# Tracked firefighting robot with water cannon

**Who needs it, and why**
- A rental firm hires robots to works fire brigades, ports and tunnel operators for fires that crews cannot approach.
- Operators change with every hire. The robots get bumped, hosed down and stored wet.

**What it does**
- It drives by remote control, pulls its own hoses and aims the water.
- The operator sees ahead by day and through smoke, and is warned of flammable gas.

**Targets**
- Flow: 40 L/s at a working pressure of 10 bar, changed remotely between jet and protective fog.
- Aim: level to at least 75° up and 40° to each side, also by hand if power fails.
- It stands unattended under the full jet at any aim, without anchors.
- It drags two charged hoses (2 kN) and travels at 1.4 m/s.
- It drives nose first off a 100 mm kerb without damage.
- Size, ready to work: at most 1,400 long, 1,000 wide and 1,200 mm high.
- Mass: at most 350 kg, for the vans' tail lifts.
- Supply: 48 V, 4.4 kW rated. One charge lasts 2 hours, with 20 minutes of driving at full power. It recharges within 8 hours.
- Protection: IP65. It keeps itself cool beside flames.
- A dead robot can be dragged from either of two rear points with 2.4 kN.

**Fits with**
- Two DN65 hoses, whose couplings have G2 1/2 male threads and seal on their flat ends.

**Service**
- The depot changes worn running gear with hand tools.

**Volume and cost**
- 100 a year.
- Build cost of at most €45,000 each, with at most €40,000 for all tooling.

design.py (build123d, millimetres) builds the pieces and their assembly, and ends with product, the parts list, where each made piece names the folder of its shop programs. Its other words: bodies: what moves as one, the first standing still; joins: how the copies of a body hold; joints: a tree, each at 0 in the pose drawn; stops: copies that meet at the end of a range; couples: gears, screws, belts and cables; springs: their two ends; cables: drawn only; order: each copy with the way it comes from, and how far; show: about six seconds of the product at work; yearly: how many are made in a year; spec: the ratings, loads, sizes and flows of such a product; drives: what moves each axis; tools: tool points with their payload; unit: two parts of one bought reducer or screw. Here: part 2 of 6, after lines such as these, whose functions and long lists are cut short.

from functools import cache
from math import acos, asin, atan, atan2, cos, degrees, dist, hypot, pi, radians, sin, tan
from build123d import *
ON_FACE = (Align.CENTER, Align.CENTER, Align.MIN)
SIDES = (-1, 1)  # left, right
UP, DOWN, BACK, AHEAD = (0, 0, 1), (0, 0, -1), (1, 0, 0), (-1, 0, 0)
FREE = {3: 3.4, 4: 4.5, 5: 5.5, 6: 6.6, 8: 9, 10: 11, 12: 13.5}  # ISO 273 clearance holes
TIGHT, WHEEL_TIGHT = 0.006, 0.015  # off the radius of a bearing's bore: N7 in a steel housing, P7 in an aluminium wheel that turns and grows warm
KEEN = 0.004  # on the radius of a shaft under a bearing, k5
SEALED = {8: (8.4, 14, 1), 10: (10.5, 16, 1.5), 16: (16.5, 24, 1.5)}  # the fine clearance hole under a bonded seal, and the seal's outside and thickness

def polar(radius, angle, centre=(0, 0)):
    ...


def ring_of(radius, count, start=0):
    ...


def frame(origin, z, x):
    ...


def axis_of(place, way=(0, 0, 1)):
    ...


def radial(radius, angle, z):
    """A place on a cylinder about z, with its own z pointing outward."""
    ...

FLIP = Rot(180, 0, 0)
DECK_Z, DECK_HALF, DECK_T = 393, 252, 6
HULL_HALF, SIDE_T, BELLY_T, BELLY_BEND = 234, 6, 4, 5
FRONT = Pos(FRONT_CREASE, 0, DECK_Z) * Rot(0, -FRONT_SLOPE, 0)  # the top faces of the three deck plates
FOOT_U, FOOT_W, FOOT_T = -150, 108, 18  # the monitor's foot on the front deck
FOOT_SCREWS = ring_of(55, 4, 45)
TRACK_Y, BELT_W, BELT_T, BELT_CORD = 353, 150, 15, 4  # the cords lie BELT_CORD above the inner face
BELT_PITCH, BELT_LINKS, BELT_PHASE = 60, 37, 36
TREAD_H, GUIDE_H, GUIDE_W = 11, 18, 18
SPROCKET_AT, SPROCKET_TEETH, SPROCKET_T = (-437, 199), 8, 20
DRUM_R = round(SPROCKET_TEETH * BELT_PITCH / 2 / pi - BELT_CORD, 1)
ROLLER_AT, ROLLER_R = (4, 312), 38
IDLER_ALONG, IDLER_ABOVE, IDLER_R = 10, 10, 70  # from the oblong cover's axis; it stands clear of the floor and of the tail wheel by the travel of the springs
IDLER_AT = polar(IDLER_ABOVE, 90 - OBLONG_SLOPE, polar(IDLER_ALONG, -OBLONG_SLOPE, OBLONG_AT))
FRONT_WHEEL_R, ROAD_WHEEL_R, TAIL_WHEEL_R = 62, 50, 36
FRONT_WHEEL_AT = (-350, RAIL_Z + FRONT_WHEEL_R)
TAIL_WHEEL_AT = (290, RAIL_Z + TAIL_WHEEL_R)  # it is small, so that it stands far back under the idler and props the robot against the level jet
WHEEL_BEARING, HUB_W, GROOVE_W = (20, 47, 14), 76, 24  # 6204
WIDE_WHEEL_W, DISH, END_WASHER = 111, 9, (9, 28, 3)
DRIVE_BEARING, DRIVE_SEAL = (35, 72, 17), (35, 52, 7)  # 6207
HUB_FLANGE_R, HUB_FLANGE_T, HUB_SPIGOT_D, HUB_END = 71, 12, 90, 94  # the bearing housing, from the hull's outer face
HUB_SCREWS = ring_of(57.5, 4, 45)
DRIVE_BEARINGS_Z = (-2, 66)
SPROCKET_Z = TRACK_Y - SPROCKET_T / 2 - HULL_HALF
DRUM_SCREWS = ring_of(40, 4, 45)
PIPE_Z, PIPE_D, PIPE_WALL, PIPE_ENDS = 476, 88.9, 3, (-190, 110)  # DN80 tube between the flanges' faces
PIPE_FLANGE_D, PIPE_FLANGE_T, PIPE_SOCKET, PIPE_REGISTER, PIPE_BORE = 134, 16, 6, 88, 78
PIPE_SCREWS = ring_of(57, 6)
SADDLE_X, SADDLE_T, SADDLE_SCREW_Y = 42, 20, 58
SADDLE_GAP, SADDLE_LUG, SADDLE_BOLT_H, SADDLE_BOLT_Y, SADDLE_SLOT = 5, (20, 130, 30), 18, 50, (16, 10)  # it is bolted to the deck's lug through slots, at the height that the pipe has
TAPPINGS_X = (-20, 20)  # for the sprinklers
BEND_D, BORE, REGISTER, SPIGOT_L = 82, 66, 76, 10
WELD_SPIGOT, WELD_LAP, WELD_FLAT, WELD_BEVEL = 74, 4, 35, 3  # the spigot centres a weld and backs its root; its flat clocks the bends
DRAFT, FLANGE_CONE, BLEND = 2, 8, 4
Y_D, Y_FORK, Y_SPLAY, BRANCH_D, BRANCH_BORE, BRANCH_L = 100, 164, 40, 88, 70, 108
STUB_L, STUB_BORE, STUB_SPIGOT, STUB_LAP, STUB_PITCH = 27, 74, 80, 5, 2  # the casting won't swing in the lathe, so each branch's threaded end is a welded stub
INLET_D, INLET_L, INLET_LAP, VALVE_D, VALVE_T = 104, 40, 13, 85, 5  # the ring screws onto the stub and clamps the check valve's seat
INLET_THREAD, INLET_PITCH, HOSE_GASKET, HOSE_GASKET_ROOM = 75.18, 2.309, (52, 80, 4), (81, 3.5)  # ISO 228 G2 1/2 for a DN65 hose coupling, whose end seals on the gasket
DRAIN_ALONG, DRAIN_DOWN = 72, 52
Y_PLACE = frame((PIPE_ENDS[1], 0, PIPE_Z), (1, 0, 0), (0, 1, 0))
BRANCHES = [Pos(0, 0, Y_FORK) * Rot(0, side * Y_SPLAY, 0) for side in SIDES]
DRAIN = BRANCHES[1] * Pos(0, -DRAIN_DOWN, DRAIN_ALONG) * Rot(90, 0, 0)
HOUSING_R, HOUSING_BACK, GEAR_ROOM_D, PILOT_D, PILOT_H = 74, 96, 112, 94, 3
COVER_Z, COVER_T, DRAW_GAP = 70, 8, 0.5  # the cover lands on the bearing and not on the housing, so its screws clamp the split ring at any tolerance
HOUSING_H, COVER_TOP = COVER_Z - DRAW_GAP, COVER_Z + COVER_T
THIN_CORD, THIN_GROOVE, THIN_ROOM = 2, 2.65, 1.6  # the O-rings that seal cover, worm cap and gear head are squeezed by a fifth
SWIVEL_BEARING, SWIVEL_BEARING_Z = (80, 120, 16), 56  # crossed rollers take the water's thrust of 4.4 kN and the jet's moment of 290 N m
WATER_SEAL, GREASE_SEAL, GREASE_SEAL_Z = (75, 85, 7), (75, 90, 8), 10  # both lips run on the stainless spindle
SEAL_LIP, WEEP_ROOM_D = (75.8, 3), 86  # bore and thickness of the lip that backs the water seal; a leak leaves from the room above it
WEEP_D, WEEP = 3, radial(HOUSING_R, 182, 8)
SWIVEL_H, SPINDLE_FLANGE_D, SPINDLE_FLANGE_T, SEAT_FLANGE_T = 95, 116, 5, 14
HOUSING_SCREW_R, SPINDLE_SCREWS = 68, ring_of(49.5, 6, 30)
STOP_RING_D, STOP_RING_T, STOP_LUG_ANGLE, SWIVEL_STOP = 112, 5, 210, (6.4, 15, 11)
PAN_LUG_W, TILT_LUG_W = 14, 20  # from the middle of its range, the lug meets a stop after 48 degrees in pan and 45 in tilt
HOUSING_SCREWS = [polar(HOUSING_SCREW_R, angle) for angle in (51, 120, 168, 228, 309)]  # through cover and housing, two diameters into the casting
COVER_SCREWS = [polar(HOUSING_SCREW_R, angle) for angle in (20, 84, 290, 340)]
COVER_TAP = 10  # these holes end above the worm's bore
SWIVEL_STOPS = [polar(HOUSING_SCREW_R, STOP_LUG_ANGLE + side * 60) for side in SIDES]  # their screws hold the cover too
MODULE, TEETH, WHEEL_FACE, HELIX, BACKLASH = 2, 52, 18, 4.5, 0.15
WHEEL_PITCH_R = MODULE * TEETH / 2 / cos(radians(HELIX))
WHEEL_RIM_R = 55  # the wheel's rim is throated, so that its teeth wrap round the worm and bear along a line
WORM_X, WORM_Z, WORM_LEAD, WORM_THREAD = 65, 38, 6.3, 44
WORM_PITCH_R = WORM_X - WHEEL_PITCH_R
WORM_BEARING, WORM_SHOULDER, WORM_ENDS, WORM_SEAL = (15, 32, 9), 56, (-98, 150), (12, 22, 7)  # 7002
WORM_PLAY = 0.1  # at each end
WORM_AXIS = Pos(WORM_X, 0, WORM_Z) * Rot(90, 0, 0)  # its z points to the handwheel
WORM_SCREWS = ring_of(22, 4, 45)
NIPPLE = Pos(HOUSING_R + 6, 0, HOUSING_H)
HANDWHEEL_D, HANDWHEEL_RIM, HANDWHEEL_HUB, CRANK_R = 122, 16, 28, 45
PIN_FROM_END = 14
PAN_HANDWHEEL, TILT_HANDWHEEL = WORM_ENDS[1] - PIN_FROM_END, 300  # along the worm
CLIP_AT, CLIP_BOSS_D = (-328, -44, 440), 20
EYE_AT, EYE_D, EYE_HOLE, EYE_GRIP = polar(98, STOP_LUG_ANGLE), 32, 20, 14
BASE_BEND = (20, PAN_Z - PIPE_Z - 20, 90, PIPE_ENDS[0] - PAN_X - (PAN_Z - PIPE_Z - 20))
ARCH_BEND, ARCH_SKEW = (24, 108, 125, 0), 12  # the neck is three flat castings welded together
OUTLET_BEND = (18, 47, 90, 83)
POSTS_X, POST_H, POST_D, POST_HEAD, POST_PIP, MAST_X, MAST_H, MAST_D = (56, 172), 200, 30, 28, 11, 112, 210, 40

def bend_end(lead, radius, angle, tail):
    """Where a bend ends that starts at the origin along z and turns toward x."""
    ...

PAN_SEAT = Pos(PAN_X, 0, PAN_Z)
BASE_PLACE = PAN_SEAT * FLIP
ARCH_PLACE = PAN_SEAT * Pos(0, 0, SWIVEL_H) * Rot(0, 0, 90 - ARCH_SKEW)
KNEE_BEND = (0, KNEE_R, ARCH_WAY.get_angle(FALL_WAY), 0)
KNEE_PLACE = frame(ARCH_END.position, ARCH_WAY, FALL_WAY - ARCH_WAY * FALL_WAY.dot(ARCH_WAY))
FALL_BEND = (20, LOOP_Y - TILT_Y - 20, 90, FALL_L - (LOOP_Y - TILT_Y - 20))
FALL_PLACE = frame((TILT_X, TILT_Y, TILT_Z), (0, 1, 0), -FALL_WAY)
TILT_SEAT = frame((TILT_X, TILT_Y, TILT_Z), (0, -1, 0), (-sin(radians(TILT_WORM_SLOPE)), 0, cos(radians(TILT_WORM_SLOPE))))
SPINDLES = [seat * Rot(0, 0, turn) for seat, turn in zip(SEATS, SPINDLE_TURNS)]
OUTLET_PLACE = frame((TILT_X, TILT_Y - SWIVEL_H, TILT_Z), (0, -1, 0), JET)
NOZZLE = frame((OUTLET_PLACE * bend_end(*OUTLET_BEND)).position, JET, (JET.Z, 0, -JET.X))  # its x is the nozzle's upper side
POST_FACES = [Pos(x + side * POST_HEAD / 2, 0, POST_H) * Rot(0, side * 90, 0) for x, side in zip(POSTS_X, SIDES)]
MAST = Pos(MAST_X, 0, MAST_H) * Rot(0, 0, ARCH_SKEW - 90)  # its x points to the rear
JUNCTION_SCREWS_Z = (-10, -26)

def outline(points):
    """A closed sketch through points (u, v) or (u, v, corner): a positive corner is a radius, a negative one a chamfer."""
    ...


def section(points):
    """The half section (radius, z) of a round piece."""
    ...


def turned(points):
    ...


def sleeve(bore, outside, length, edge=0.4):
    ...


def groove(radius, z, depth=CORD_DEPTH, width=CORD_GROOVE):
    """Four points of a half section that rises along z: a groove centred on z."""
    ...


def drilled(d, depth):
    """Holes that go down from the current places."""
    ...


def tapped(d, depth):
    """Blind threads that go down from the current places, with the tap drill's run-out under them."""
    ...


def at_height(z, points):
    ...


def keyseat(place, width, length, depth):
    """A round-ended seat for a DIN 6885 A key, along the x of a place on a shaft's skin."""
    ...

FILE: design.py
def wheel_profile(radius, start, end, dish_start=0, dish_end=0, rim=48):
    """A twin wheel with a groove for the belt's guide lugs and two bearing seats; z = 0 is the inner bearing's face."""
    seat, wide = WHEEL_BEARING[1] / 2 - WHEEL_TIGHT, WHEEL_BEARING[2]
    low, high, root = (HUB_W - GROOVE_W) / 2, (HUB_W + GROOVE_W) / 2, radius - GUIDE_H - 2
    first = [(seat, start + dish_start, -0.6)] + [(rim, start + dish_start, 3), (rim + 3, start)] * bool(dish_start)
    last = [(rim + 3, end), (rim, end - dish_end, 3)] * bool(dish_end) + [(seat, end - dish_end, -0.6)]
    return first + [(radius, start, 2), (radius, low), (root, low), (root, high), (radius, high), (radius, end, 2)] + last + [
        (seat, HUB_W - wide), (20, HUB_W - wide), (20, HUB_W - wide - 2), (13, HUB_W - wide - 2), (13, wide + 2), (20, wide + 2), (20, wide), (seat, wide)]


ROAD_WHEEL = wheel_profile(ROAD_WHEEL_R, 0, HUB_W)
TAIL_WHEEL = wheel_profile(TAIL_WHEEL_R, 0, HUB_W)
FRONT_WHEEL = wheel_profile(FRONT_WHEEL_R, 0, WIDE_WHEEL_W, dish_end=DISH)
TOP_ROLLER = wheel_profile(ROLLER_R, 0, WIDE_WHEEL_W - DISH)
IDLER = wheel_profile(IDLER_R, 4, HUB_W - 4, -4, -4, rim=34)  # its rim passes the last spring and its bracket when it is slid forward
HUB_CAP = [(0, -8), (WHEEL_BEARING[1] / 2 + 0.012, -8, -0.6), (WHEEL_BEARING[1] / 2 + 0.012, 0), (29, 0, -1.5), (29, 11, 7), (0, 11)]  # a blade under its rim prises it off


@cache
def make_road_wheel():
    return turned(ROAD_WHEEL)


@cache
def make_tail_wheel():
    return turned(TAIL_WHEEL)


@cache
def make_front_wheel():
    return turned(FRONT_WHEEL)


@cache
def make_top_roller():
    return turned(TOP_ROLLER)


@cache
def make_idler():
    return turned(IDLER)


@cache
def make_hub_cap():
    return turned(HUB_CAP)


# ---------------------------------------------------------------- track drive
HUB_SEAT_END = DRIVE_BEARINGS_Z[1] + DRIVE_BEARING[2]
BEARING_HOUSING = [(DRIVE_BEARING[1] / 2 - TIGHT, -SIDE_T + 0.3, -0.8), (HUB_SPIGOT_D / 2, -SIDE_T + 0.3, -0.8), (HUB_SPIGOT_D / 2, 0), (HUB_FLANGE_R, 0, -0.5), (HUB_FLANGE_R, HUB_FLANGE_T, -1), (44, HUB_FLANGE_T, 2),
                   (44, HUB_END, -1.5), (DRIVE_SEAL[1] / 2, HUB_END, -0.8), (DRIVE_SEAL[1] / 2, HUB_END - DRIVE_SEAL[2]), (23, HUB_END - DRIVE_SEAL[2]), (23, HUB_SEAT_END + 1.5),
                   (32, HUB_SEAT_END + 1.5), (32, HUB_SEAT_END), (DRIVE_BEARING[1] / 2 - TIGHT, HUB_SEAT_END)]
HUB_SEAL_R, HUB_SEAL_GROOVE = 67, (3, 1.5)  # a face groove for a 2 mm cord, outside the screws
SHAFT_END, SHAFT_SEAT_D = -90, 30
SHAFT_KEYS = ((0, -50, 56), (0, SPROCKET_Z + 7, 22), (180, SPROCKET_Z + 7, 22))  # angle, middle and length of the 8 x 7 keys
DRIVE_SEAT_R = DRIVE_BEARING[0] / 2 + KEEN
DRIVE_SHAFT = [(0, SHAFT_END), (14.99, SHAFT_END, -1), (14.99, DRIVE_BEARINGS_Z[0] - 1), (DRIVE_SEAT_R, DRIVE_BEARINGS_Z[0] - 1, -0.8), (DRIVE_SEAT_R, DRIVE_BEARINGS_Z[0] + DRIVE_BEARING[2]),
               (21, DRIVE_BEARINGS_Z[0] + DRIVE_BEARING[2]), (21, DRIVE_BEARINGS_Z[1]), (DRIVE_SEAT_R, DRIVE_BEARINGS_Z[1]), (DRIVE_SEAT_R, SPROCKET_Z, -0.5), (14.985, SPROCKET_Z),
               (14.985, SPROCKET_Z + SPROCKET_T - 0.5, -0.8), (0, SPROCKET_Z + SPROCKET_T - 0.5)]
DRUM_WEB = 10
INNER_DRUM = [(20, 0, -0.5), (DRUM_R, 0, -1.5), (DRUM_R, 48, 2), (DRUM_R - 8, 48, -0.5), (DRUM_R - 8, DRUM_WEB, 3), (20, DRUM_WEB, -0.5)]
OUTER_DRUM = [(21, 0, -0.5), (DRUM_R, 0, -1.5), (DRUM_R, 44, 8), (52, 52, 10), (21, 52, 2)]


@cache
def make_bearing_housing():
    with BuildPart() as housing:
        revolve(section(BEARING_HOUSING), Axis.Z)
        with BuildSketch():
            Circle(HUB_SEAL_R + HUB_SEAL_GROOVE[0] / 2)
            Circle(HUB_SEAL_R - HUB_SEAL_GROOVE[0] / 2, mode=Mode.SUBTRACT)
        extrude(amount=HUB_SEAL_GROOVE[1], mode=Mode.SUBTRACT)
        with Locations(HUB_SCREWS):
            Hole(SEALED[10][0] / 2)
    return housing.part


@cache
def make_drive_shaft():
    with BuildPart() as shaft:
        revolve(section(DRIVE_SHAFT), Axis.Z)
        for angle, z, length in SHAFT_KEYS:
            keyseat(radial(SHAFT_SEAT_D / 2 + 3, angle, z), 8, length, 7)
        with Locations((0, 0, DRIVE_SHAFT[-1][1])):
            tapped(10, 20)
    return shaft.part


@cache
def make_sprocket():
    tip, root = DRUM_R, DRUM_R - GUIDE_H - 1.5
    with BuildPart() as sprocket:
        with BuildSketch() as star:
            Circle(tip)
            with PolarLocations(0, SPROCKET_TEETH):
                add(outline([(root, -8.5, 4), (tip + 2, -18), (tip + 2, 18), (root, 8.5, 4)]), mode=Mode.SUBTRACT)
            fillet([corner for corner in star.vertices() if Vector(corner).length > tip - 0.1], 5)
        extrude(amount=SPROCKET_T)
        Hole(SHAFT_SEAT_D / 2)
        Box(SHAFT_SEAT_D + 2 * 3.3, 8.04, 2 * SPROCKET_T, mode=Mode.SUBTRACT)  # two DIN 6885 keyways
        with Locations(DRUM_SCREWS):
            Hole(FREE[6] / 2)
    return sprocket.part


@cache
def make_inner_drum():
    with BuildPart() as drum:
        revolve(section(INNER_DRUM), Axis.Z)
        with Locations(DRUM_SCREWS):
            Hole(3)
    return drum.part


@cache
def make_outer_drum():
    with BuildPart() as drum:
        revolve(section(OUTER_DRUM), Axis.Z)
        with at_height(OUTER_DRUM[-1][1], DRUM_SCREWS):
            CounterBoreHole(FREE[6] / 2, 5.5, OUTER_DRUM[-1][1] - 20)
    return drum.part


def belt_loop(offset):
    """The belt's way round its wheels, clockwise in the side view, offset outward from its inner face."""
    wheels = [(SPROCKET_AT, DRUM_R), (ROLLER_AT, ROLLER_R), (IDLER_AT, IDLER_R), (TAIL_WHEEL_AT, TAIL_WHEEL_R), (FRONT_WHEEL_AT, FRONT_WHEEL_R)]
    pairs = list(zip(wheels, wheels[1:] + wheels[:1]))
    normals = [degrees(atan2(b[1] - a[1], b[0] - a[0]) + acos((r - s) / dist(a, b))) for (a, r), (b, s) in pairs]
    edges = []
    for ((a, r), (b, s)), normal, after in zip(pairs, normals, normals[1:] + normals[:1]):
        wrap = (normal - after) % 360
        edges.append(Edge.make_line(polar(r + offset, normal, a), polar(s + offset, normal, b)))
        edges.append(Edge.make_three_point_arc(*(polar(s + offset, normal - wrap * part, b) for part in (0, 0.5, 1))))
    return edges


@cache
def belt_links():
    """The place of each link on the cord line, x along the belt and y outward."""
    edges = belt_loop(BELT_CORD)
    pitch, links, run = sum(edge.length for edge in edges) / BELT_LINKS, [], BELT_PHASE
    for edge in edges:
        while run < edge.length:
            links.append(frame(edge @ (run / edge.length), (0, 0, 1), edge % (run / edge.length)))
            run += pitch
        run -= edge.length
    return links


def sprocket_turn():
    """The sprocket's angle that puts a gap on a guide lug."""
    lug = min((link.position for link in belt_links()), key=lambda point: point.X)
    return degrees(atan2(lug.Y - SPROCKET_AT[1], lug.X - SPROCKET_AT[0]))


@cache
def make_track_belt():
    back, inner = BELT_T - BELT_CORD, -BELT_CORD
    top = back + TREAD_H
    with BuildPart() as link:
        extrude(outline([(-8, back - 3), (8, back - 3), (5, top - 2), (-5, top - 2)]), BELT_W / 2, both=True)  # cross bar
        extrude(Plane.ZY * outline([(-72, back - 3), (72, back - 3), (72, back), (50, top - 2), (-50, top - 2), (-72, back)]), 10, both=True, mode=Mode.INTERSECT)
        extrude(outline([(-15, back - 3), (15, back - 3), (12, top), (-12, top)]), 14, both=True)  # middle block
        extrude(outline([(-14, inner + 1), (-7, inner - GUIDE_H), (7, inner - GUIDE_H), (14, inner + 1), (10, back - 2), (-10, back - 2)]), GUIDE_W / 2, both=True)  # guide lug
    with BuildPart() as belt:
        extrude(Face(Wire(belt_loop(BELT_T)), [Wire(belt_loop(0))]), BELT_W / 2, both=True)
        with Locations(belt_links()):
            add(link.part)
    return belt.part


# ---------------------------------------------------------------- cast waterway; all part at y = 0, and stock is what the mill takes off
def lean(width):
    return width * tan(radians(DRAFT))


def add_stock(place, d, stock):
    """Stock under a round face at z = 0, drafted both ways from the parting."""
    if stock:
        roof = extrude(place * (Plane.YZ * outline([(-d, 0), (-d, lean(d / 2) - stock), (0, -stock - lean(d / 2)), (d, lean(d / 2) - stock), (d, 0)])), d, both=True, mode=Mode.PRIVATE)
        add(run_of(place, (-3 * stock, d), (0, d)) & roof)


def flange(d, thickness, length, neck, tail=None):
    """A cast flange whose face is z = 0 and whose neck runs up to z = length."""
    back = thickness + (d - neck) / 2 * tan(radians(FLANGE_CONE))
    return section([(0, 0), (d / 2, 0), (d / 2, thickness, 2), (neck / 2, back, min(3, length - back - 0.2)), ((tail or neck) / 2, length), (0, length)])


def arc_of(bend, d):
    """The curved part of a bend, d across."""
    lead, radius, angle, _ = bend
    with BuildPart() as arc:
        with BuildSketch(Plane.XY.offset(lead)):
            Circle(d / 2)
        revolve(axis=Axis((radius, 0, lead), (0, 1, 0)), revolution_arc=angle)
    return arc.part


def run_of(place, *steps):
    """A straight round run along the z of a place through steps (z, diameter)."""
    with BuildPart() as run:
        revolve(place * section([(0, steps[0][0]), *((d / 2, z) for z, d in steps), (0, steps[-1][0])]), Axis(place.position, axis_of(place)))
    return run.part


def add_flange(place, d, thickness, length, neck, stock, tail=None):
    revolve(place * flange(d, thickness, length, neck, tail), Axis(place.position, axis_of(place)))
    add_stock(place, d, stock)


def add_weld_end(place, stock, length=0):
    """A plain end whose face is the z = 0 of a place."""
    if length:
        add(run_of(place, (0, BEND_D), (length, BEND_D)))
    add_stock(place, BEND_D, stock)


def weld_spigot(play=0):
    """The end view of the knee's spigots, or with play that of their sockets."""
    with BuildSketch() as sketch:
        Circle(WELD_SPIGOT / 2 + play)
        with Locations((WELD_FLAT + play, 0)):
            Rectangle(10, WELD_SPIGOT, align=(Align.MIN, Align.CENTER), mode=Mode.SUBTRACT)
        fillet([corner for corner in sketch.vertices() if corner.X > 0], 10)
    return sketch.sketch


KNEE_ENDS, WELD_PLAY = (Pos(), bend_end(*KNEE_BEND) * FLIP), 0.05  # their z points into the knee
ARCH_SOCKET, FALL_SOCKET = (place.inverse() * KNEE_PLACE * end for place, end in zip((ARCH_PLACE, FALL_PLACE), KNEE_ENDS))


def weld_socket(place):
    """The socket for one of the knee's spigots, and the bevel that lets the weld down to it."""
    extrude(place * weld_spigot(WELD_PLAY), -WELD_LAP - 0.5, mode=Mode.SUBTRACT)
    bevel = section([(BEND_D / 2 - WELD_BEVEL, 0), (BEND_D / 2 + 1, 0), (BEND_D / 2 + 1, -WELD_BEVEL - 1)])
    revolve(place * bevel, Axis(place.position, axis_of(place)), mode=Mode.SUBTRACT)


def core_of(bend, prints=0, mouth=BORE):
    """The room inside a bend, with core prints beyond both ends; mouth is its last diameter."""
    lead, _, _, tail = bend
    end = bend_end(*bend)
    with BuildPart() as core:
        add(arc_of(bend, BORE))
        add(run_of(Pos(), (-prints - PILOT_H, BORE), (lead, BORE)))
        add(run_of(end, (-tail, BORE), *[(-20, mouth)] * (mouth != BORE), (prints + 1, mouth)))
    return core.part


def register(place, d, depth):
    """A bored seat for a spigot, with its lead-in, going up the z of a place."""
    add(run_of(place, (0, d + 2), (1, d), (depth, d)), mode=Mode.SUBTRACT)


def seen_from(piece, place, points):
    """Points that lie on a place in the product, as places in the coordinates of the piece that stands at piece."""
    return [piece.inverse() * place * Pos(point) for point in points]


def swivel_seat(piece, seat):
    """The pilot, seal bore and threads that carry a gear housing."""
    add(run_of(Pos(), (-PILOT_H, PILOT_D - 1.1), (0.5 - PILOT_H, PILOT_D - 0.1), (0, PILOT_D - 0.1)))
    register(Pos(0, 0, -PILOT_H), REGISTER, PILOT_H + SPIGOT_L)
    register(Pos(0, 0, -PILOT_H), WATER_SEAL[1], WATER_SEAL[2] + 0.5)
    with Locations([spot * FLIP for spot in seen_from(piece, seat * FLIP, [(x, -y) for x, y in HOUSING_SCREWS])]):
        drilled(6, SEAT_FLANGE_T + 2)


def spindle_seat(piece, spindle):
    register(Pos(), REGISTER, SPIGOT_L + 0.5)
    with Locations(seen_from(piece, spindle * Pos(0, 0, SWIVEL_H) * FLIP, SPINDLE_SCREWS)):
        drilled(6, 17)


FOOT = BASE_PLACE.inverse() * FRONT * Pos(FOOT_U, 0, 0)
BASE_END = bend_end(*BASE_BEND) * FLIP
CLIP = frame(CLIP_AT, (0, -1, 0), DOWN)
CLIP_BOSS = BASE_PLACE.inverse() * CLIP


def stand_section(front, z):
    """The web with its cross rib that carries the elbow, z above the foot's sole."""
    half = [(front, 6, 5), (17, 7.5, 4), (19, 30, 5), (31, 30, 5), (33, 7.5, 4), (45, 6, 5)]
    return FOOT * Pos(0, 0, z) * outline(half + [(x, -y, r) for x, y, r in half[::-1]])


def base_elbow_casting(stock=0):
    lead, radius, _, tail = BASE_BEND
    with BuildPart() as elbow:
        add(arc_of(BASE_BEND, BEND_D))
        add_flange(Pos(), 2 * HOUSING_R, SEAT_FLANGE_T, lead, BEND_D, stock and stock + PILOT_H)
        add_flange(BASE_END, PIPE_FLANGE_D, 18, tail, Y_D, stock, tail=BEND_D)
        half, sole = FOOT_W / 2, -stock - lean(FOOT_W / 2)
        extrude(FOOT * (Plane.XZ * outline([(-half, sole), (half, sole), (half, FOOT_T, 4), (-half, FOOT_T, 4)])), half, both=True, taper=DRAFT)  # foot
        loft([stand_section(-46, 8), stand_section(-4, 138)], ruled=True)
        fillet(elbow.edges(Select.NEW), BLEND - 1)
        add(run_of(CLIP_BOSS, (CLIP_AT[1], CLIP_BOSS_D + 2 * lean(-CLIP_AT[1])), (0, CLIP_BOSS_D)))
    return elbow.part


def base_elbow_core(prints=0):
    return core_of(BASE_BEND, prints, PIPE_BORE)


def make_base_elbow():
    with BuildPart() as elbow:
        add(base_elbow_casting())
        with Locations(FOOT):
            drilled(2 * FOOT_W, 5)  # the milled sole
        swivel_seat(BASE_PLACE, PAN_SEAT)
        add(base_elbow_core(), mode=Mode.SUBTRACT)
        register(BASE_END, PIPE_REGISTER, SPIGOT_L + 0.5)
        with Locations(seen_from(BASE_PLACE, PIPE_FLANGES[0] * FLIP, PIPE_SCREWS)):
            drilled(8, 21)
        with Locations(FOOT * FLIP), Locations(FOOT_SCREWS):
            drilled(10, FOOT_T)
        with Locations(CLIP_BOSS):
            tapped(6, 14)
    return elbow.part


def neck_arch_casting(stock=0):
    lead, radius, _, _ = ARCH_BEND
    with BuildPart() as arch:
        add(arc_of(ARCH_BEND, BEND_D))
        add_flange(Pos(), SPINDLE_FLANGE_D, 13, lead, BEND_D, stock)
        add_weld_end(bend_end(*ARCH_BEND) * FLIP, stock)
        for x, face in zip(POSTS_X, POST_FACES):
            add(run_of(Pos(x, 0, 0) * Rot(0, 0, 90), (lead + radius + 6, 25), (POST_H + 4, 22)))
            fillet(arch.edges(Select.NEW), BLEND)
            revolve(face * section([(0, 0), (POST_D / 2, 0), (POST_D / 2, -POST_HEAD, 4), (4.5, -POST_HEAD - 1, 2), (4.5, -POST_HEAD - POST_PIP, 2), (0, -POST_HEAD - POST_PIP - 0.5)]), Axis(face.position, axis_of(face)))
            add_stock(face * FLIP, POST_D, stock)
        revolve(Pos(MAST_X, 0, 0) * Rot(0, 0, 60) * section([(0, lead + radius), (MAST_D / 2, lead + radius), (MAST_D / 2, MAST_H), (0, MAST_H)]), Axis((MAST_X, 0, 0), (0, 0, 1)))
        fillet(arch.edges(Select.NEW), BLEND)
        add_stock(Pos(MAST_X, 0, MAST_H) * FLIP, MAST_D, stock)
    return arch.part


def neck_arch_core(prints=0):
    return core_of(ARCH_BEND, prints)


def make_neck_arch():
    with BuildPart() as arch:
        add(neck_arch_casting())
        add(neck_arch_core(), mode=Mode.SUBTRACT)
        spindle_seat(ARCH_PLACE, SPINDLES[0])
        weld_socket(ARCH_SOCKET)
        with Locations(POST_FACES):
            tapped(8, 18)
        with Locations(MAST):
            tapped(12, 20)
            with Locations([radial(MAST_D / 2, 0, z) for z in JUNCTION_SCREWS_Z]):
                tapped(5, 8)
    return arch.part


def neck_knee_casting(stock=0):
    with BuildPart() as knee:
        add(arc_of(KNEE_BEND, BEND_D))
        for end in KNEE_ENDS:
            add_stock(end, WELD_SPIGOT + 2 * stock, stock and stock + WELD_LAP)
    return knee.part


def neck_knee_core(prints=0):
    return core_of(KNEE_BEND, prints)


def make_neck_knee():
    with BuildPart() as knee:
        add(neck_knee_casting())
        for end in KNEE_ENDS:
            extrude(end * weld_spigot(), -WELD_LAP)
        add(neck_knee_core(WELD_LAP), mode=Mode.SUBTRACT)
    return knee.part


def neck_fall_casting(stock=0):
    lead, _, _, tail = FALL_BEND
    with BuildPart() as fall:
        add(arc_of(FALL_BEND, BEND_D))
        add_flange(Pos(), 2 * HOUSING_R, SEAT_FLANGE_T, lead, BEND_D, stock and stock + PILOT_H)
        add_weld_end(bend_end(*FALL_BEND) * FLIP, stock, tail)
    return fall.part


def neck_fall_core(prints=0):
    return core_of(FALL_BEND, prints)


def make_neck_fall():
    with BuildPart() as fall:
        add(neck_fall_casting())
        swivel_seat(FALL_PLACE, TILT_SEAT)
        add(neck_fall_core(), mode=Mode.SUBTRACT)
        weld_socket(FALL_SOCKET)
    return fall.part


OUTLET_END = bend_end(*OUTLET_BEND) * FLIP


def outlet_elbow_casting(stock=0):
    lead, _, _, tail = OUTLET_BEND
    with BuildPart() as elbow:
        add(arc_of(OUTLET_BEND, BEND_D))
        add_flange(Pos(), SPINDLE_FLANGE_D, 13, lead, BEND_D, stock)
        add_flange(OUTLET_END, SPINDLE_FLANGE_D, 18, tail, 100, stock, tail=BEND_D)
    return elbow.part


def outlet_elbow_core(prints=0):
    return core_of(OUTLET_BEND, prints)


def make_outlet_elbow():
    with BuildPart() as elbow:
        add(outlet_elbow_casting())
        add(outlet_elbow_core(), mode=Mode.SUBTRACT)
        spindle_seat(OUTLET_PLACE, SPINDLES[1])
        register(OUTLET_END, REGISTER, SPIGOT_L + 0.5)
        with Locations(seen_from(OUTLET_PLACE, NOZZLE, SPINDLE_SCREWS)):
            tapped(6, 12)
    return elbow.part


BRANCH_ENDS = [branch * Pos(0, 0, BRANCH_L) for branch in BRANCHES]

def y_manifold_casting(stock=0):
    with BuildPart() as y:
        add_flange(Pos(), PIPE_FLANGE_D, 18, 30, Y_D, stock)
        revolve(Rot(0, 0, -90) * section([(0, 30), (Y_D / 2, 30), (Y_D / 2, Y_FORK + Y_D / 2, Y_D / 2 - 1), (0, Y_FORK + Y_D / 2)]), Axis.Z)
        for side in SIDES:  # the two upright pads
            extrude(Plane.ZX * outline([(z, side * x, 8) for z, x in ((66, 36), (160, 36), (160, 62), (66, 62))]), 70, dir=(0, 1, 0), taper=DRAFT)
            fillet(y.edges(Select.NEW), BLEND - 1)
        for branch, end in zip(BRANCHES, BRANCH_ENDS):
            add(run_of(branch, (12, BRANCH_D + 4), (BRANCH_L, BRANCH_D)))
            add_stock(end * FLIP, BRANCH_D, stock and stock + STUB_LAP)
        extrude(Plane.XZ * outline([(0, Y_FORK + 20), (56, Y_FORK + 84), (34, Y_FORK + 104), (-34, Y_FORK + 104), (-56, Y_FORK + 84)]), 5, both=True, taper=DRAFT)  # web in the fork
        fillet(y.edges(Select.NEW), BLEND)
        add(run_of(DRAIN, (-DRAIN_DOWN + 20, 30), (0, 27)))
        fillet(y.edges(Select.NEW), BLEND)
    return y.part


def y_manifold_core(prints=0):
    with BuildPart() as core:
        revolve(section([(0, -prints - 1), (PIPE_BORE / 2, -prints - 1), (PIPE_BORE / 2, Y_FORK + PIPE_BORE / 2, PIPE_BORE / 2 - 1), (0, Y_FORK + PIPE_BORE / 2)]), Axis.Z)
        for branch in BRANCHES:
            add(run_of(branch, (12, BRANCH_BORE), (BRANCH_L + STUB_LAP + prints + 1, BRANCH_BORE)))
    return core.part


def make_y_manifold():
    with BuildPart() as y:
        add(y_manifold_casting())
        for end in BRANCH_ENDS:
            add(run_of(end, (0, STUB_SPIGOT), (STUB_LAP - 0.6, STUB_SPIGOT), (STUB_LAP, STUB_SPIGOT - 1.2)))
        add(y_manifold_core(), mode=Mode.SUBTRACT)
        register(Pos(), PIPE_REGISTER, SPIGOT_L + 0.5)
        with Locations(seen_from(Y_PLACE, PIPE_FLANGES[1] * FLIP, PIPE_SCREWS)):
            drilled(8, 21)
        with Locations(DRAIN):
            drilled(12, 24)  # M12 x 1.5
    return y.part


STUB_SEAL, STUB_THREAD_Z = (82.4, 2.3), 12  # diameter and depth of the O-ring's recess; where the thread runs out
STUB_COLLAR, STUB_NOTCH = (66, 5.8), (19, 36)  # bore and depth of a collar, whose notch keeps the check valve's hinge on top: width and reach
INLET_STUB = [(STUB_SPIGOT / 2 + 0.05, 0), (BRANCH_D / 2, 0, -WELD_BEVEL), (BRANCH_D / 2, STUB_L, -1.3), (STUB_SEAL[0] / 2, STUB_L), (STUB_SEAL[0] / 2, STUB_L - STUB_SEAL[1]),
              (STUB_COLLAR[0] / 2, STUB_L - STUB_SEAL[1]), (STUB_COLLAR[0] / 2, STUB_L - STUB_COLLAR[1]), (STUB_BORE / 2, STUB_L - STUB_COLLAR[1]), (STUB_BORE / 2, STUB_LAP + 0.5),
              (STUB_SPIGOT / 2 + 0.05, STUB_LAP + 0.5)]
# Under the ring are holes for a DIN 1810 B hook spanner, and a screw whose dog point enters the stub; that hole is drilled through the tightened ring
SPANNER_HOLE, SPANNER_HOLES = (8.2, 5), [radial(INLET_D / 2, angle, 29) for angle in (245, 295)]
LOCK_Z, LOCK_SCREW_L, LOCK_DOG = 5, 10, (4, 3)
RING_LOCK, STUB_LOCK = radial(INLET_D / 2, 270, LOCK_Z), radial(BRANCH_D / 2, 270, STUB_L - INLET_LAP + LOCK_Z)
GASKET_SEAT, INLET_RELIEF = INLET_LAP + VALVE_T, (11.5, 14.5)
INLET_RING = [(BRANCH_D / 2, 0, -0.4), (INLET_D / 2, 0, 2), (INLET_D / 2, INLET_L, 3), (INLET_THREAD / 2, INLET_L, -1), (INLET_THREAD / 2, GASKET_SEAT + HOSE_GASKET_ROOM[1]),
              (HOSE_GASKET_ROOM[0] / 2, GASKET_SEAT + HOSE_GASKET_ROOM[1]), (HOSE_GASKET_ROOM[0] / 2, GASKET_SEAT), (VALVE_D / 2 + 0.1, GASKET_SEAT), (VALVE_D / 2 + 0.1, INLET_RELIEF[1]),
              (BRANCH_D / 2 + 0.3, INLET_RELIEF[1]), (BRANCH_D / 2 + 0.3, INLET_RELIEF[0]), (BRANCH_D / 2, INLET_RELIEF[0])]
# the check valves; z points toward the hose
FLAP_D, FLAP_T, FLAP_TAIL, FLAP_HINGE, FLAP_PIN, FLAP_OPEN = 54, 6, (10, 3), (0, 31, -4.5), (3, 18), 62  # the tail's width, and its length beyond the pin
VALVE_BORE, VALVE_LAND, VALVE_RIM, VALVE_LUGS, VALVE_RELIEF_Y = 48, -1.5, (28.6, 36, -7.5), (10.6, 18.6), 27.5  # the lugs are what the mill leaves of a turned rim
VALVE_SEAT = [(VALVE_BORE / 2, VALVE_LAND), (VALVE_RIM[0], VALVE_LAND), (VALVE_RIM[0], VALVE_RIM[2]), (VALVE_RIM[1], VALVE_RIM[2]), (VALVE_RIM[1], 0), (VALVE_D / 2, 0, -0.3),
              (VALVE_D / 2, VALVE_T, -0.3), (VALVE_BORE / 2, VALVE_T, -1.5)]


def stub_notch():
    half, reach = STUB_NOTCH[0] / 2, STUB_NOTCH[1]
    return outline([(-half, reach - 8, 1.6), (half, reach - 8, 1.6), (half, reach, 1.6), (-half, reach, 1.6)])


@cache
def make_inlet_stub():
    with BuildPart() as stub:
        revolve(section(INLET_STUB), Axis.Z)
        extrude(Pos(0, 0, STUB_L) * stub_notch(), -STUB_COLLAR[1], mode=Mode.SUBTRACT)
        with Locations(STUB_LOCK):
            drilled(LOCK_DOG[0] + 0.1, LOCK_DOG[1])
    return stub.part


@cache
def make_inlet_ring():
    with BuildPart() as ring:
        revolve(section(INLET_RING), Axis.Z)
        with Locations(SPANNER_HOLES):
            drilled(*SPANNER_HOLE)
        with Locations(RING_LOCK):
            drilled(6, 10)
    return ring.part


@cache
def make_hose_gasket():
    with BuildPart() as gasket_:
        Cylinder(HOSE_GASKET[1] / 2, HOSE_GASKET[2], align=ON_FACE)
        Hole(HOSE_GASKET[0] / 2)
    return gasket_.part


def tail_relief():
    """Room for the flap's tail, between the lugs."""
    half = VALVE_LUGS[0] / 2
    return outline([(-half, VALVE_RELIEF_Y, 1.6), (half, VALVE_RELIEF_Y, 1.6), (half, VALVE_RIM[1] + 2, 1.6), (-half, VALVE_RIM[1] + 2, 1.6)])


@cache
def make_check_valve_seat():
    with BuildPart() as seat:
        revolve(section(VALVE_SEAT), Axis.Z)
        with BuildSketch(Plane.XY.offset(VALVE_LAND)):
            Circle(VALVE_D / 2)
            Rectangle(VALVE_LUGS[1], VALVE_D, align=(Align.CENTER, Align.MIN), mode=Mode.SUBTRACT)
            Rectangle(VALVE_LUGS[0], VALVE_D, align=(Align.CENTER, Align.MIN))
        extrude(amount=VALVE_RIM[2], mode=Mode.SUBTRACT)
        extrude(tail_relief(), VALVE_LAND, mode=Mode.SUBTRACT)
        with Locations(Pos(FLAP_HINGE) * Rot(0, 90, 0)):
            Hole(FLAP_PIN[0] / 2)
    return seat.part


@cache
def make_check_valve_flap():
    with BuildPart() as flap:
        with BuildSketch(Plane.XY.offset(VALVE_LAND)):
            Circle(FLAP_D / 2)
            Rectangle(FLAP_TAIL[0], FLAP_HINGE[1] + FLAP_TAIL[1], align=(Align.CENTER, Align.MIN))
        extrude(amount=-FLAP_T)
        with Locations(Pos(FLAP_HINGE) * Rot(0, 90, 0)):
            Hole(FLAP_PIN[0] / 2 + 0.1)
    return flap.part


# ---------------------------------------------------------------- main pipe
PIPE_FLANGES = [frame((x, 0, PIPE_Z), (side, 0, 0), (0, 1, 0)) for x, side in zip(PIPE_ENDS, SIDES)]
PIPE_TUBE = (PIPE_ENDS[0] + PIPE_FLANGE_T - PIPE_SOCKET, PIPE_ENDS[1] - PIPE_FLANGE_T + PIPE_SOCKET)
PIPE_FLANGE = [(38, PIPE_SOCKET - PIPE_FLANGE_T), (PIPE_D / 2 + 0.2, PIPE_SOCKET - PIPE_FLANGE_T), (PIPE_D / 2 + 0.2, -PIPE_FLANGE_T, -0.5), (PIPE_FLANGE_D / 2, -PIPE_FLANGE_T, -1),
               (PIPE_FLANGE_D / 2, 0, -1), (PIPE_REGISTER / 2 - 0.05, 0), *groove(PIPE_REGISTER / 2 - 0.05, 5.5), (PIPE_REGISTER / 2 - 0.05, SPIGOT_L, -0.8), (38, SPIGOT_L, -0.8)]
PIPE_BOSS = [(0, -2.5), (6.9, -2.5, -0.3), (6.9, 0), (10, 0), (10, 14, -0.5), (0, 14)]


def make_main_pipe():
    with BuildPart() as pipe:
        with BuildSketch(Plane.YZ.offset(PIPE_TUBE[0])):
            Circle(PIPE_D / 2)
            Circle(PIPE_D / 2 - PIPE_WALL, mode=Mode.SUBTRACT)
        extrude(amount=PIPE_TUBE[1] - PIPE_TUBE[0])
        with at_height(PIPE_D / 2, [(x, 0) for x in TAPPINGS_X]):
            drilled(14, 8)
    return pipe.part


@cache
def make_pipe_flange():
    with BuildPart() as disc:
        revolve(section(PIPE_FLANGE), Axis.Z)
        with Locations(PIPE_SCREWS):
            Hole(FREE[8] / 2)
    return disc.part


@cache
def make_pipe_boss():
    with BuildPart() as boss:
        revolve(section(PIPE_BOSS), Axis.Z)
        Hole(5)  # M10 x 1
    return boss.part


SADDLE_HALF, SADDLE_SPLIT, CLAMP_EAR = SADDLE_SCREW_Y + 12, 1, 17
SADDLE_SLOTS = [(side * SADDLE_BOLT_Y, DECK_Z + SADDLE_BOLT_H - PIPE_Z) for side in SIDES]
SADDLE_LUG_TAPS = [Pos(0, side * SADDLE_BOLT_Y, 0) * radial(0, 180, SADDLE_BOLT_H) for side in SIDES]


def make_pipe_saddle():
    """Its origin is the pipe's axis, y up."""
    with BuildPart() as saddle:
        extrude(outline([(-SADDLE_HALF, DECK_Z + SADDLE_GAP - PIPE_Z, 2), (SADDLE_HALF, DECK_Z + SADDLE_GAP - PIPE_Z, 2), (SADDLE_HALF, -SADDLE_SPLIT, 2), (-SADDLE_HALF, -SADDLE_SPLIT, 2)]), SADDLE_T)
        Hole(PIPE_D / 2)
        with Locations([Pos(side * SADDLE_SCREW_Y, -SADDLE_SPLIT, SADDLE_T / 2) * Rot(-90, 0, 0) for side in SIDES]):
            tapped(8, 16)
        with BuildSketch(), Locations(SADDLE_SLOTS):
            SlotOverall(*SADDLE_SLOT, rotation=90)
        extrude(amount=SADDLE_T, mode=Mode.SUBTRACT)
    return saddle.part


def make_saddle_lug():
    with BuildPart() as lug:
        Box(*SADDLE_LUG, align=(Align.MIN, Align.CENTER, Align.MIN))
        with Locations(SADDLE_LUG_TAPS):
            drilled(8, SADDLE_LUG[0])
    return lug.part


def make_pipe_clamp():
    with BuildPart() as clamp:
        with BuildSketch():
            Circle(PIPE_D / 2 + 8)
            split(bisect_by=Plane.XZ.offset(-SADDLE_SPLIT), keep=Keep.BOTTOM)
            add(outline([(-SADDLE_HALF, SADDLE_SPLIT, 2), (SADDLE_HALF, SADDLE_SPLIT, 2), (SADDLE_HALF, CLAMP_EAR, 2), (-SADDLE_HALF, CLAMP_EAR, 2)]))
        extrude(amount=SADDLE_T)
        Hole(PIPE_D / 2)
        with Locations([Pos(side * SADDLE_SCREW_Y, CLAMP_EAR, SADDLE_T / 2) * Rot(-90, 0, 0) for side in SIDES]):
            drilled(FREE[8], CLAMP_EAR)
    return clamp.part


# ---------------------------------------------------------------- swivel
BEARING_TOP, GEAR_ROOM_FLOOR = SWIVEL_BEARING_Z + SWIVEL_BEARING[2], GREASE_SEAL_Z + GREASE_SEAL[2]
WHEEL_TEETH_Z = (WORM_Z - WHEEL_FACE / 2, WORM_Z + WHEEL_FACE / 2)
SPIGOT_R, SEAL_LAND_R = REGISTER / 2 - 0.05, WATER_SEAL[0] / 2
SPINDLE_SEAL_Z, DUST_SEAL_Z = SWIVEL_H + 5.5, BEARING_TOP + 3.5
NUT_THREAD, NUT_PITCH, NUT_D, NUT_H, NUT_PINS = 78, 1.5, 96, 9, ring_of(43.5, 4)  # the nut clamps wheel and bearing, and has holes for a face spanner
NUT_Z = WHEEL_TEETH_Z[0] - NUT_H
SPINDLE_SEAT_R, WHEEL_KEY, WHEEL_KEY_L = SWIVEL_BEARING[0] / 2 + KEEN, radial(SWIVEL_BEARING[0] / 2, 180, WORM_Z + 5), 22
SPINDLE = [(BORE / 2, -8.5, -0.8), (SEAL_LAND_R - 1, -8.5), (SEAL_LAND_R, -5.5), (SEAL_LAND_R, NUT_Z - 0.5), (NUT_THREAD / 2, NUT_Z - 0.5, -1), *groove(NUT_THREAD / 2, WHEEL_TEETH_Z[0] - 0.25, 1.1, 2.5)[:3],
           (SPINDLE_SEAT_R, WHEEL_TEETH_Z[0] + 1, -0.5), (SPINDLE_SEAT_R, BEARING_TOP), (43, BEARING_TOP, -0.3), *groove(43, DUST_SEAL_Z, 1.5, 2.65),
           (43, SWIVEL_H - SPINDLE_FLANGE_T), (SPINDLE_FLANGE_D / 2, SWIVEL_H - SPINDLE_FLANGE_T, -0.5), (SPINDLE_FLANGE_D / 2, SWIVEL_H, -0.5), (SPIGOT_R, SWIVEL_H),
           *groove(SPIGOT_R, SPINDLE_SEAL_Z), (SPIGOT_R, SWIVEL_H + SPIGOT_L, -0.8), (BORE / 2, SWIVEL_H + SPIGOT_L, -0.8)]
SPINDLE_NUT = sleeve(NUT_THREAD, NUT_D, NUT_H, 0.8)
COVER_SEAL_D, COVER_SEAL_Z = SWIVEL_BEARING[1] + 2 * THIN_GROOVE, COVER_Z - THIN_ROOM  # the O-ring lies round the bearing, inside the screws
GEAR_COVER = [(SWIVEL_BEARING[1] / 2 + 0.03, COVER_Z, -0.4), (HOUSING_R, COVER_Z, -0.5), (HOUSING_R, COVER_TOP, -1), (43.15, COVER_TOP, -0.4), (43.15, BEARING_TOP + 0.6, -0.6),
              (55, BEARING_TOP + 0.6), (55, BEARING_TOP), (SWIVEL_BEARING[1] / 2 + 0.03, BEARING_TOP)]  # the bearing's outer ring centres it
WHEEL_TIP_R, WHEEL_ROOT_R = WHEEL_PITCH_R + MODULE, WHEEL_PITCH_R - 1.15 * MODULE
WORM_WHEEL = [(40.05, WHEEL_TEETH_Z[0], -0.5), (WHEEL_RIM_R, WHEEL_TEETH_Z[0], -0.5), (WHEEL_RIM_R, WHEEL_TEETH_Z[1], -0.5),
              (47, WHEEL_TEETH_Z[1]), (47, SWIVEL_BEARING_Z - 2.5), (44.5, SWIVEL_BEARING_Z), (40.05, SWIVEL_BEARING_Z, -0.5)]
WORM_TIP_R, WORM_ROOT_R = WORM_PITCH_R + MODULE, WORM_PITCH_R - 1.25 * MODULE
THROAT_R, GAP_FLOOR_R = WORM_X - WHEEL_TIP_R, WORM_X - WHEEL_ROOT_R  # about the worm's axis
WORM_SEAT_END, WORM_STUB_R, WORM_FLAT = WORM_SHOULDER + WORM_BEARING[2], 5.99, (5, 22)  # the flat's height above the axis and its length
WORM_SEAT_R = WORM_BEARING[0] / 2 + 0.006  # m5
WORM = [(0, WORM_ENDS[0]), (WORM_STUB_R, WORM_ENDS[0], -0.6), (WORM_STUB_R, -WORM_SEAT_END), (WORM_SEAT_R, -WORM_SEAT_END, -0.5), (WORM_SEAT_R, -WORM_SHOULDER), (9.5, -WORM_SHOULDER),
        (9.5, -WORM_THREAD / 2 - 3), (WORM_TIP_R, -WORM_THREAD / 2), (WORM_TIP_R, WORM_THREAD / 2), (9.5, WORM_THREAD / 2 + 3), (9.5, WORM_SHOULDER), (WORM_SEAT_R, WORM_SHOULDER),
        (WORM_SEAT_R, WORM_SEAT_END, -0.5), (WORM_STUB_R, WORM_SEAT_END), (WORM_STUB_R, WORM_ENDS[1], -0.6), (0, WORM_ENDS[1])]
WORM_GAP = WORM_LEAD / 2 + BACKLASH - 2 * 1.25 * MODULE * tan(radians(20))  # the thread groove's width at its root
CAP_T, BORE_LEAD_IN, CAP_SEAL_Z, CAP_RECESS_Z = 7, 1.2, -3.6, -6.5
CAP_SPIGOT_R, CAP_SPIGOT_END = WORM_BEARING[1] / 2 - 0.03, WORM_SEAT_END + WORM_PLAY - HOUSING_R
CAP_SPIGOT = [(14, CAP_RECESS_Z), (14, CAP_SPIGOT_END), (CAP_SPIGOT_R, CAP_SPIGOT_END, -0.5), *groove(CAP_SPIGOT_R, CAP_SEAL_Z, THIN_ROOM - 0.03, THIN_GROOVE), (CAP_SPIGOT_R, 0)]
WORM_CAP = CAP_SPIGOT + [(29, 0, -0.5), (29, CAP_T, -1), (WORM_SEAL[1] / 2, CAP_T, -0.6), (WORM_SEAL[1] / 2, CAP_T - WORM_SEAL[2]), (7.5, CAP_T - WORM_SEAL[2]), (7.5, CAP_RECESS_Z)]
SHAFT_START = HOUSING_R + CAP_T + 2
HANDWHEEL_SHAFT = [(0, WORM_ENDS[1] + 2), (6, WORM_ENDS[1] + 2), (6, SHAFT_START, -0.5), (9, SHAFT_START, -0.5), (9, TILT_HANDWHEEL - HANDWHEEL_HUB / 2 - 1, -0.5),
                   (WORM_STUB_R, TILT_HANDWHEEL - HANDWHEEL_HUB / 2 - 1), (WORM_STUB_R, TILT_HANDWHEEL + PIN_FROM_END, -0.6), (0, TILT_HANDWHEEL + PIN_FROM_END)]


def housing_outline():
    with BuildSketch() as sketch:
        Circle(HOUSING_R)
        add(outline([(0, -HOUSING_R), (HOUSING_BACK, -HOUSING_R, 4), (HOUSING_BACK, HOUSING_R, 4), (0, HOUSING_R)]))
    return sketch.sketch


@cache
def make_gear_housing():
    with BuildPart() as housing:
        extrude(housing_outline(), HOUSING_H)
        lip_top = PILOT_H + SEAL_LIP[1]
        add(run_of(Pos(), (0, PILOT_D + 1.2), (0.6, PILOT_D), (PILOT_H + 0.1, PILOT_D), (PILOT_H + 0.1, SEAL_LIP[0]), (lip_top, SEAL_LIP[0]), (lip_top, WEEP_ROOM_D), (GREASE_SEAL_Z, WEEP_ROOM_D),
                   (GREASE_SEAL_Z, GREASE_SEAL[1]), (GEAR_ROOM_FLOOR, GREASE_SEAL[1]), (GEAR_ROOM_FLOOR, GEAR_ROOM_D), (SWIVEL_BEARING_Z, GEAR_ROOM_D), (SWIVEL_BEARING_Z, SWIVEL_BEARING[1]),
                   (COVER_SEAL_Z - 0.3, SWIVEL_BEARING[1]), (COVER_SEAL_Z, SWIVEL_BEARING[1] + 0.6), (COVER_SEAL_Z, COVER_SEAL_D), (HOUSING_H, COVER_SEAL_D)), mode=Mode.SUBTRACT)
        mouth, straight = WORM_BEARING[1] + 2 * BORE_LEAD_IN, HOUSING_R - BORE_LEAD_IN
        add(run_of(WORM_AXIS, (-HOUSING_R, mouth), (-straight, WORM_BEARING[1]), (straight, WORM_BEARING[1]), (HOUSING_R, mouth)), mode=Mode.SUBTRACT)
        with at_height(HOUSING_H, HOUSING_SCREWS):
            Hole(FREE[6] / 2)
        with at_height(HOUSING_H, COVER_SCREWS):
            tapped(6, COVER_TAP)
        with at_height(HOUSING_H, SWIVEL_STOPS):
            tapped(6, 14)
        with Locations(WEEP):
            drilled(WEEP_D, HOUSING_R - WEEP_ROOM_D / 2 + 1)
        with Locations(WORM_AXIS, WORM_AXIS * FLIP), at_height(HOUSING_R, WORM_SCREWS):
            tapped(5, 12)
        with Locations(NIPPLE):
            drilled(6, 10)
            drilled(5, HOUSING_H - WORM_Z)
    return housing.part


@cache
def make_gear_cover():
    with BuildPart() as cover:
        revolve(section(GEAR_COVER), Axis.Z)
        with Locations(HOUSING_SCREWS + COVER_SCREWS + SWIVEL_STOPS):
            Hole(FREE[6] / 2)
    return cover.part


@cache
def make_spindle_nut():
    with BuildPart() as collar:
        revolve(section(SPINDLE_NUT), Axis.Z)
        with Locations([Pos(spot) * FLIP for spot in NUT_PINS]):
            drilled(4, 5)
    return collar.part


@cache
def make_spindle():
    with BuildPart() as spindle:
        revolve(section(SPINDLE), Axis.Z)
        keyseat(WHEEL_KEY * Pos(0, 0, 0.5), 6, WHEEL_KEY_L, 4)
        with at_height(SWIVEL_H, SPINDLE_SCREWS):
            drilled(FREE[6], SPINDLE_FLANGE_T)
    return spindle.part


@cache
def stop_ring(lug_width, eye=False):
    reach = hypot(*EYE_AT) if eye else HOUSING_R - 1
    with BuildPart() as ring:
        with BuildSketch():
            Circle(STOP_RING_D / 2)
            add(Rot(0, 0, STOP_LUG_ANGLE) * outline([(0, -lug_width / 2), (reach, -lug_width / 2, 2), (reach, lug_width / 2, 2), (0, lug_width / 2)]))
            if eye:
                with Locations(EYE_AT):
                    Circle(EYE_D / 2)
                    Circle(EYE_HOLE / 2, mode=Mode.SUBTRACT)
        extrude(amount=STOP_RING_T)
        Hole(43.2)
        with Locations(SPINDLE_SCREWS):
            Hole(FREE[6] / 2)
    return ring.part


def make_pan_stop_ring():
    return stop_ring(PAN_LUG_W, eye=True)


def make_tilt_stop_ring():
    return stop_ring(TILT_LUG_W)


def flank_angle(r, z, side):
    """Where the worm's thread leaves a flank of the gap beside the tooth on the x axis, at radius r and z above the worm's axis."""
    pressure = atan(tan(radians(20)) / cos(radians(HELIX)))
    involute, reach = lambda angle: tan(angle) - angle, WORM_X - r
    twist, wrap = WORM_LEAD / 2 / pi * atan(z / reach), (hypot(reach, z) - reach) * tan(pressure)
    half = pi / 2 / TEETH + (BACKLASH / 2 - wrap) / WHEEL_PITCH_R - involute(pressure) + involute(acos(WHEEL_PITCH_R * cos(pressure) / r))
    return degrees(pi / TEETH + twist / WHEEL_PITCH_R + side * half)


def tooth_gap(z):
    root = WORM_X - (GAP_FLOOR_R ** 2 - z ** 2) ** 0.5
    radii = [root + (WHEEL_RIM_R + 0.3 - root) * k / 2 for k in range(3)]
    left, right = ([(*polar(r, flank_angle(r, z, side)), WORM_Z + z) for r in radii] for side in SIDES)
    return Wire([Edge.make_three_point_arc(*left), Edge.make_line(left[-1], right[-1]), Edge.make_three_point_arc(*right[::-1]), Edge.make_line(right[0], left[0])])


@cache
def make_worm_wheel():
    with BuildPart() as wheel:
        revolve(section(WORM_WHEEL), Axis.Z)
        with Locations((0, 0, WORM_Z)):
            Torus(WORM_X, THROAT_R, mode=Mode.SUBTRACT)
        with PolarLocations(0, TEETH):
            add(Solid.make_loft([tooth_gap(k * (WHEEL_FACE + 0.6) / 6) for k in range(-3, 4)]), mode=Mode.SUBTRACT)
        Box(42.8, 6.04, 2 * HOUSING_H, align=(Align.MAX, Align.CENTER, Align.CENTER), mode=Mode.SUBTRACT)  # DIN 6885 keyway
    return wheel.part


@cache
def make_worm():
    flank = (WORM_TIP_R + 0.5 - WORM_ROOT_R) * tan(radians(20))
    gap = section([(WORM_ROOT_R, -WORM_GAP / 2), (WORM_TIP_R + 0.5, -WORM_GAP / 2 - flank), (WORM_TIP_R + 0.5, WORM_GAP / 2 + flank), (WORM_ROOT_R, WORM_GAP / 2)])
    turn = sweep(gap, Helix(WORM_LEAD, WORM_LEAD, WORM_PITCH_R), is_frenet=True)
    with BuildPart() as worm:
        revolve(Rot(0, 0, 90) * section(WORM), Axis.Z)
        for k in range(-4, 5):
            add(Pos(0, 0, (k - 0.5) * WORM_LEAD) * turn, mode=Mode.SUBTRACT, clean=False)
        with Locations((WORM_FLAT[0], 0, WORM_ENDS[0])):
            Box(4, 14, WORM_FLAT[1], align=(Align.MIN, Align.CENTER, Align.MIN), mode=Mode.SUBTRACT)
        with Locations(radial(6, 0, PAN_HANDWHEEL)):
            drilled(4, 12)
    return worm.part


@cache
def make_worm_cap():
    with BuildPart() as cap:
        revolve(section(WORM_CAP), Axis.Z)
        with Locations(WORM_SCREWS):
            Hole(FREE[5] / 2)
    return cap.part


def make_handwheel_shaft():
    with BuildPart() as shaft:
        revolve(section(HANDWHEEL_SHAFT), Axis.Z)
        with Locations(radial(9, 0, PAN_HANDWHEEL), radial(9, 0, TILT_HANDWHEEL)):
            drilled(4, 18)
    return shaft.part


HANDWHEEL_RISE, HANDWHEEL_TURN = 12, 8  # the rim stands beyond the cross pin; the spoke's angle from it


def handwheel_casting():
    """Its origin is the cross pin, which lies along x; it parts at the middle of the rim."""
    rim = (HANDWHEEL_D - HANDWHEEL_RIM) / 2
    with BuildPart() as wheel:
        with Locations((0, 0, HANDWHEEL_RISE)):
            Torus(rim, HANDWHEEL_RIM / 2)
        extrude(Pos(0, 0, HANDWHEEL_RISE) * Rot(0, 0, HANDWHEEL_TURN) * outline([(-rim, -10), (rim, -10), (rim, 10), (-rim, 10)]), 5, both=True, taper=5)
        revolve(section([(0, -HANDWHEEL_HUB / 2), (12, -HANDWHEEL_HUB / 2, 1.5), (13.5, HANDWHEEL_RISE), (13, HANDWHEEL_RISE + 8, 2), (0, HANDWHEEL_RISE + 8)]), Axis.Z)
    return wheel.part


CRANK = Pos(*polar(CRANK_R - 8, HANDWHEEL_TURN), HANDWHEEL_RISE + 5)


@cache
def make_handwheel():
    with BuildPart() as wheel:
        add(handwheel_casting())
        Hole(6)
        with Locations(radial(14, 0, 0)):
            drilled(4, 28)
        with Locations(CRANK):
            drilled(6, 10)
    return wheel.part


CRANK_SLEEVE, GRIP_SLEEVE = (6.4, 10, 40), (8.4, 13, 65)  # steel, so that the screws do not squeeze the plastic
CRANK_BORE, GRIP_BORE = 9.8, 12.8  # a press fit on the knurled sleeves
CRANK_GRIP = [(CRANK_BORE / 2, 0), (7.5, 0), (9, 14), (9, 50, 3), (5.5, 50), (5.5, 39), (CRANK_BORE / 2, 39)]
GRIP_RIBS = [(13, 0, -1)] + [point for k in range(1, 6) for point in ((13, 18 * k - 6), (11, 18 * k - 3, 3), (11, 18 * k + 1, 3), (13, 18 * k + 4))]
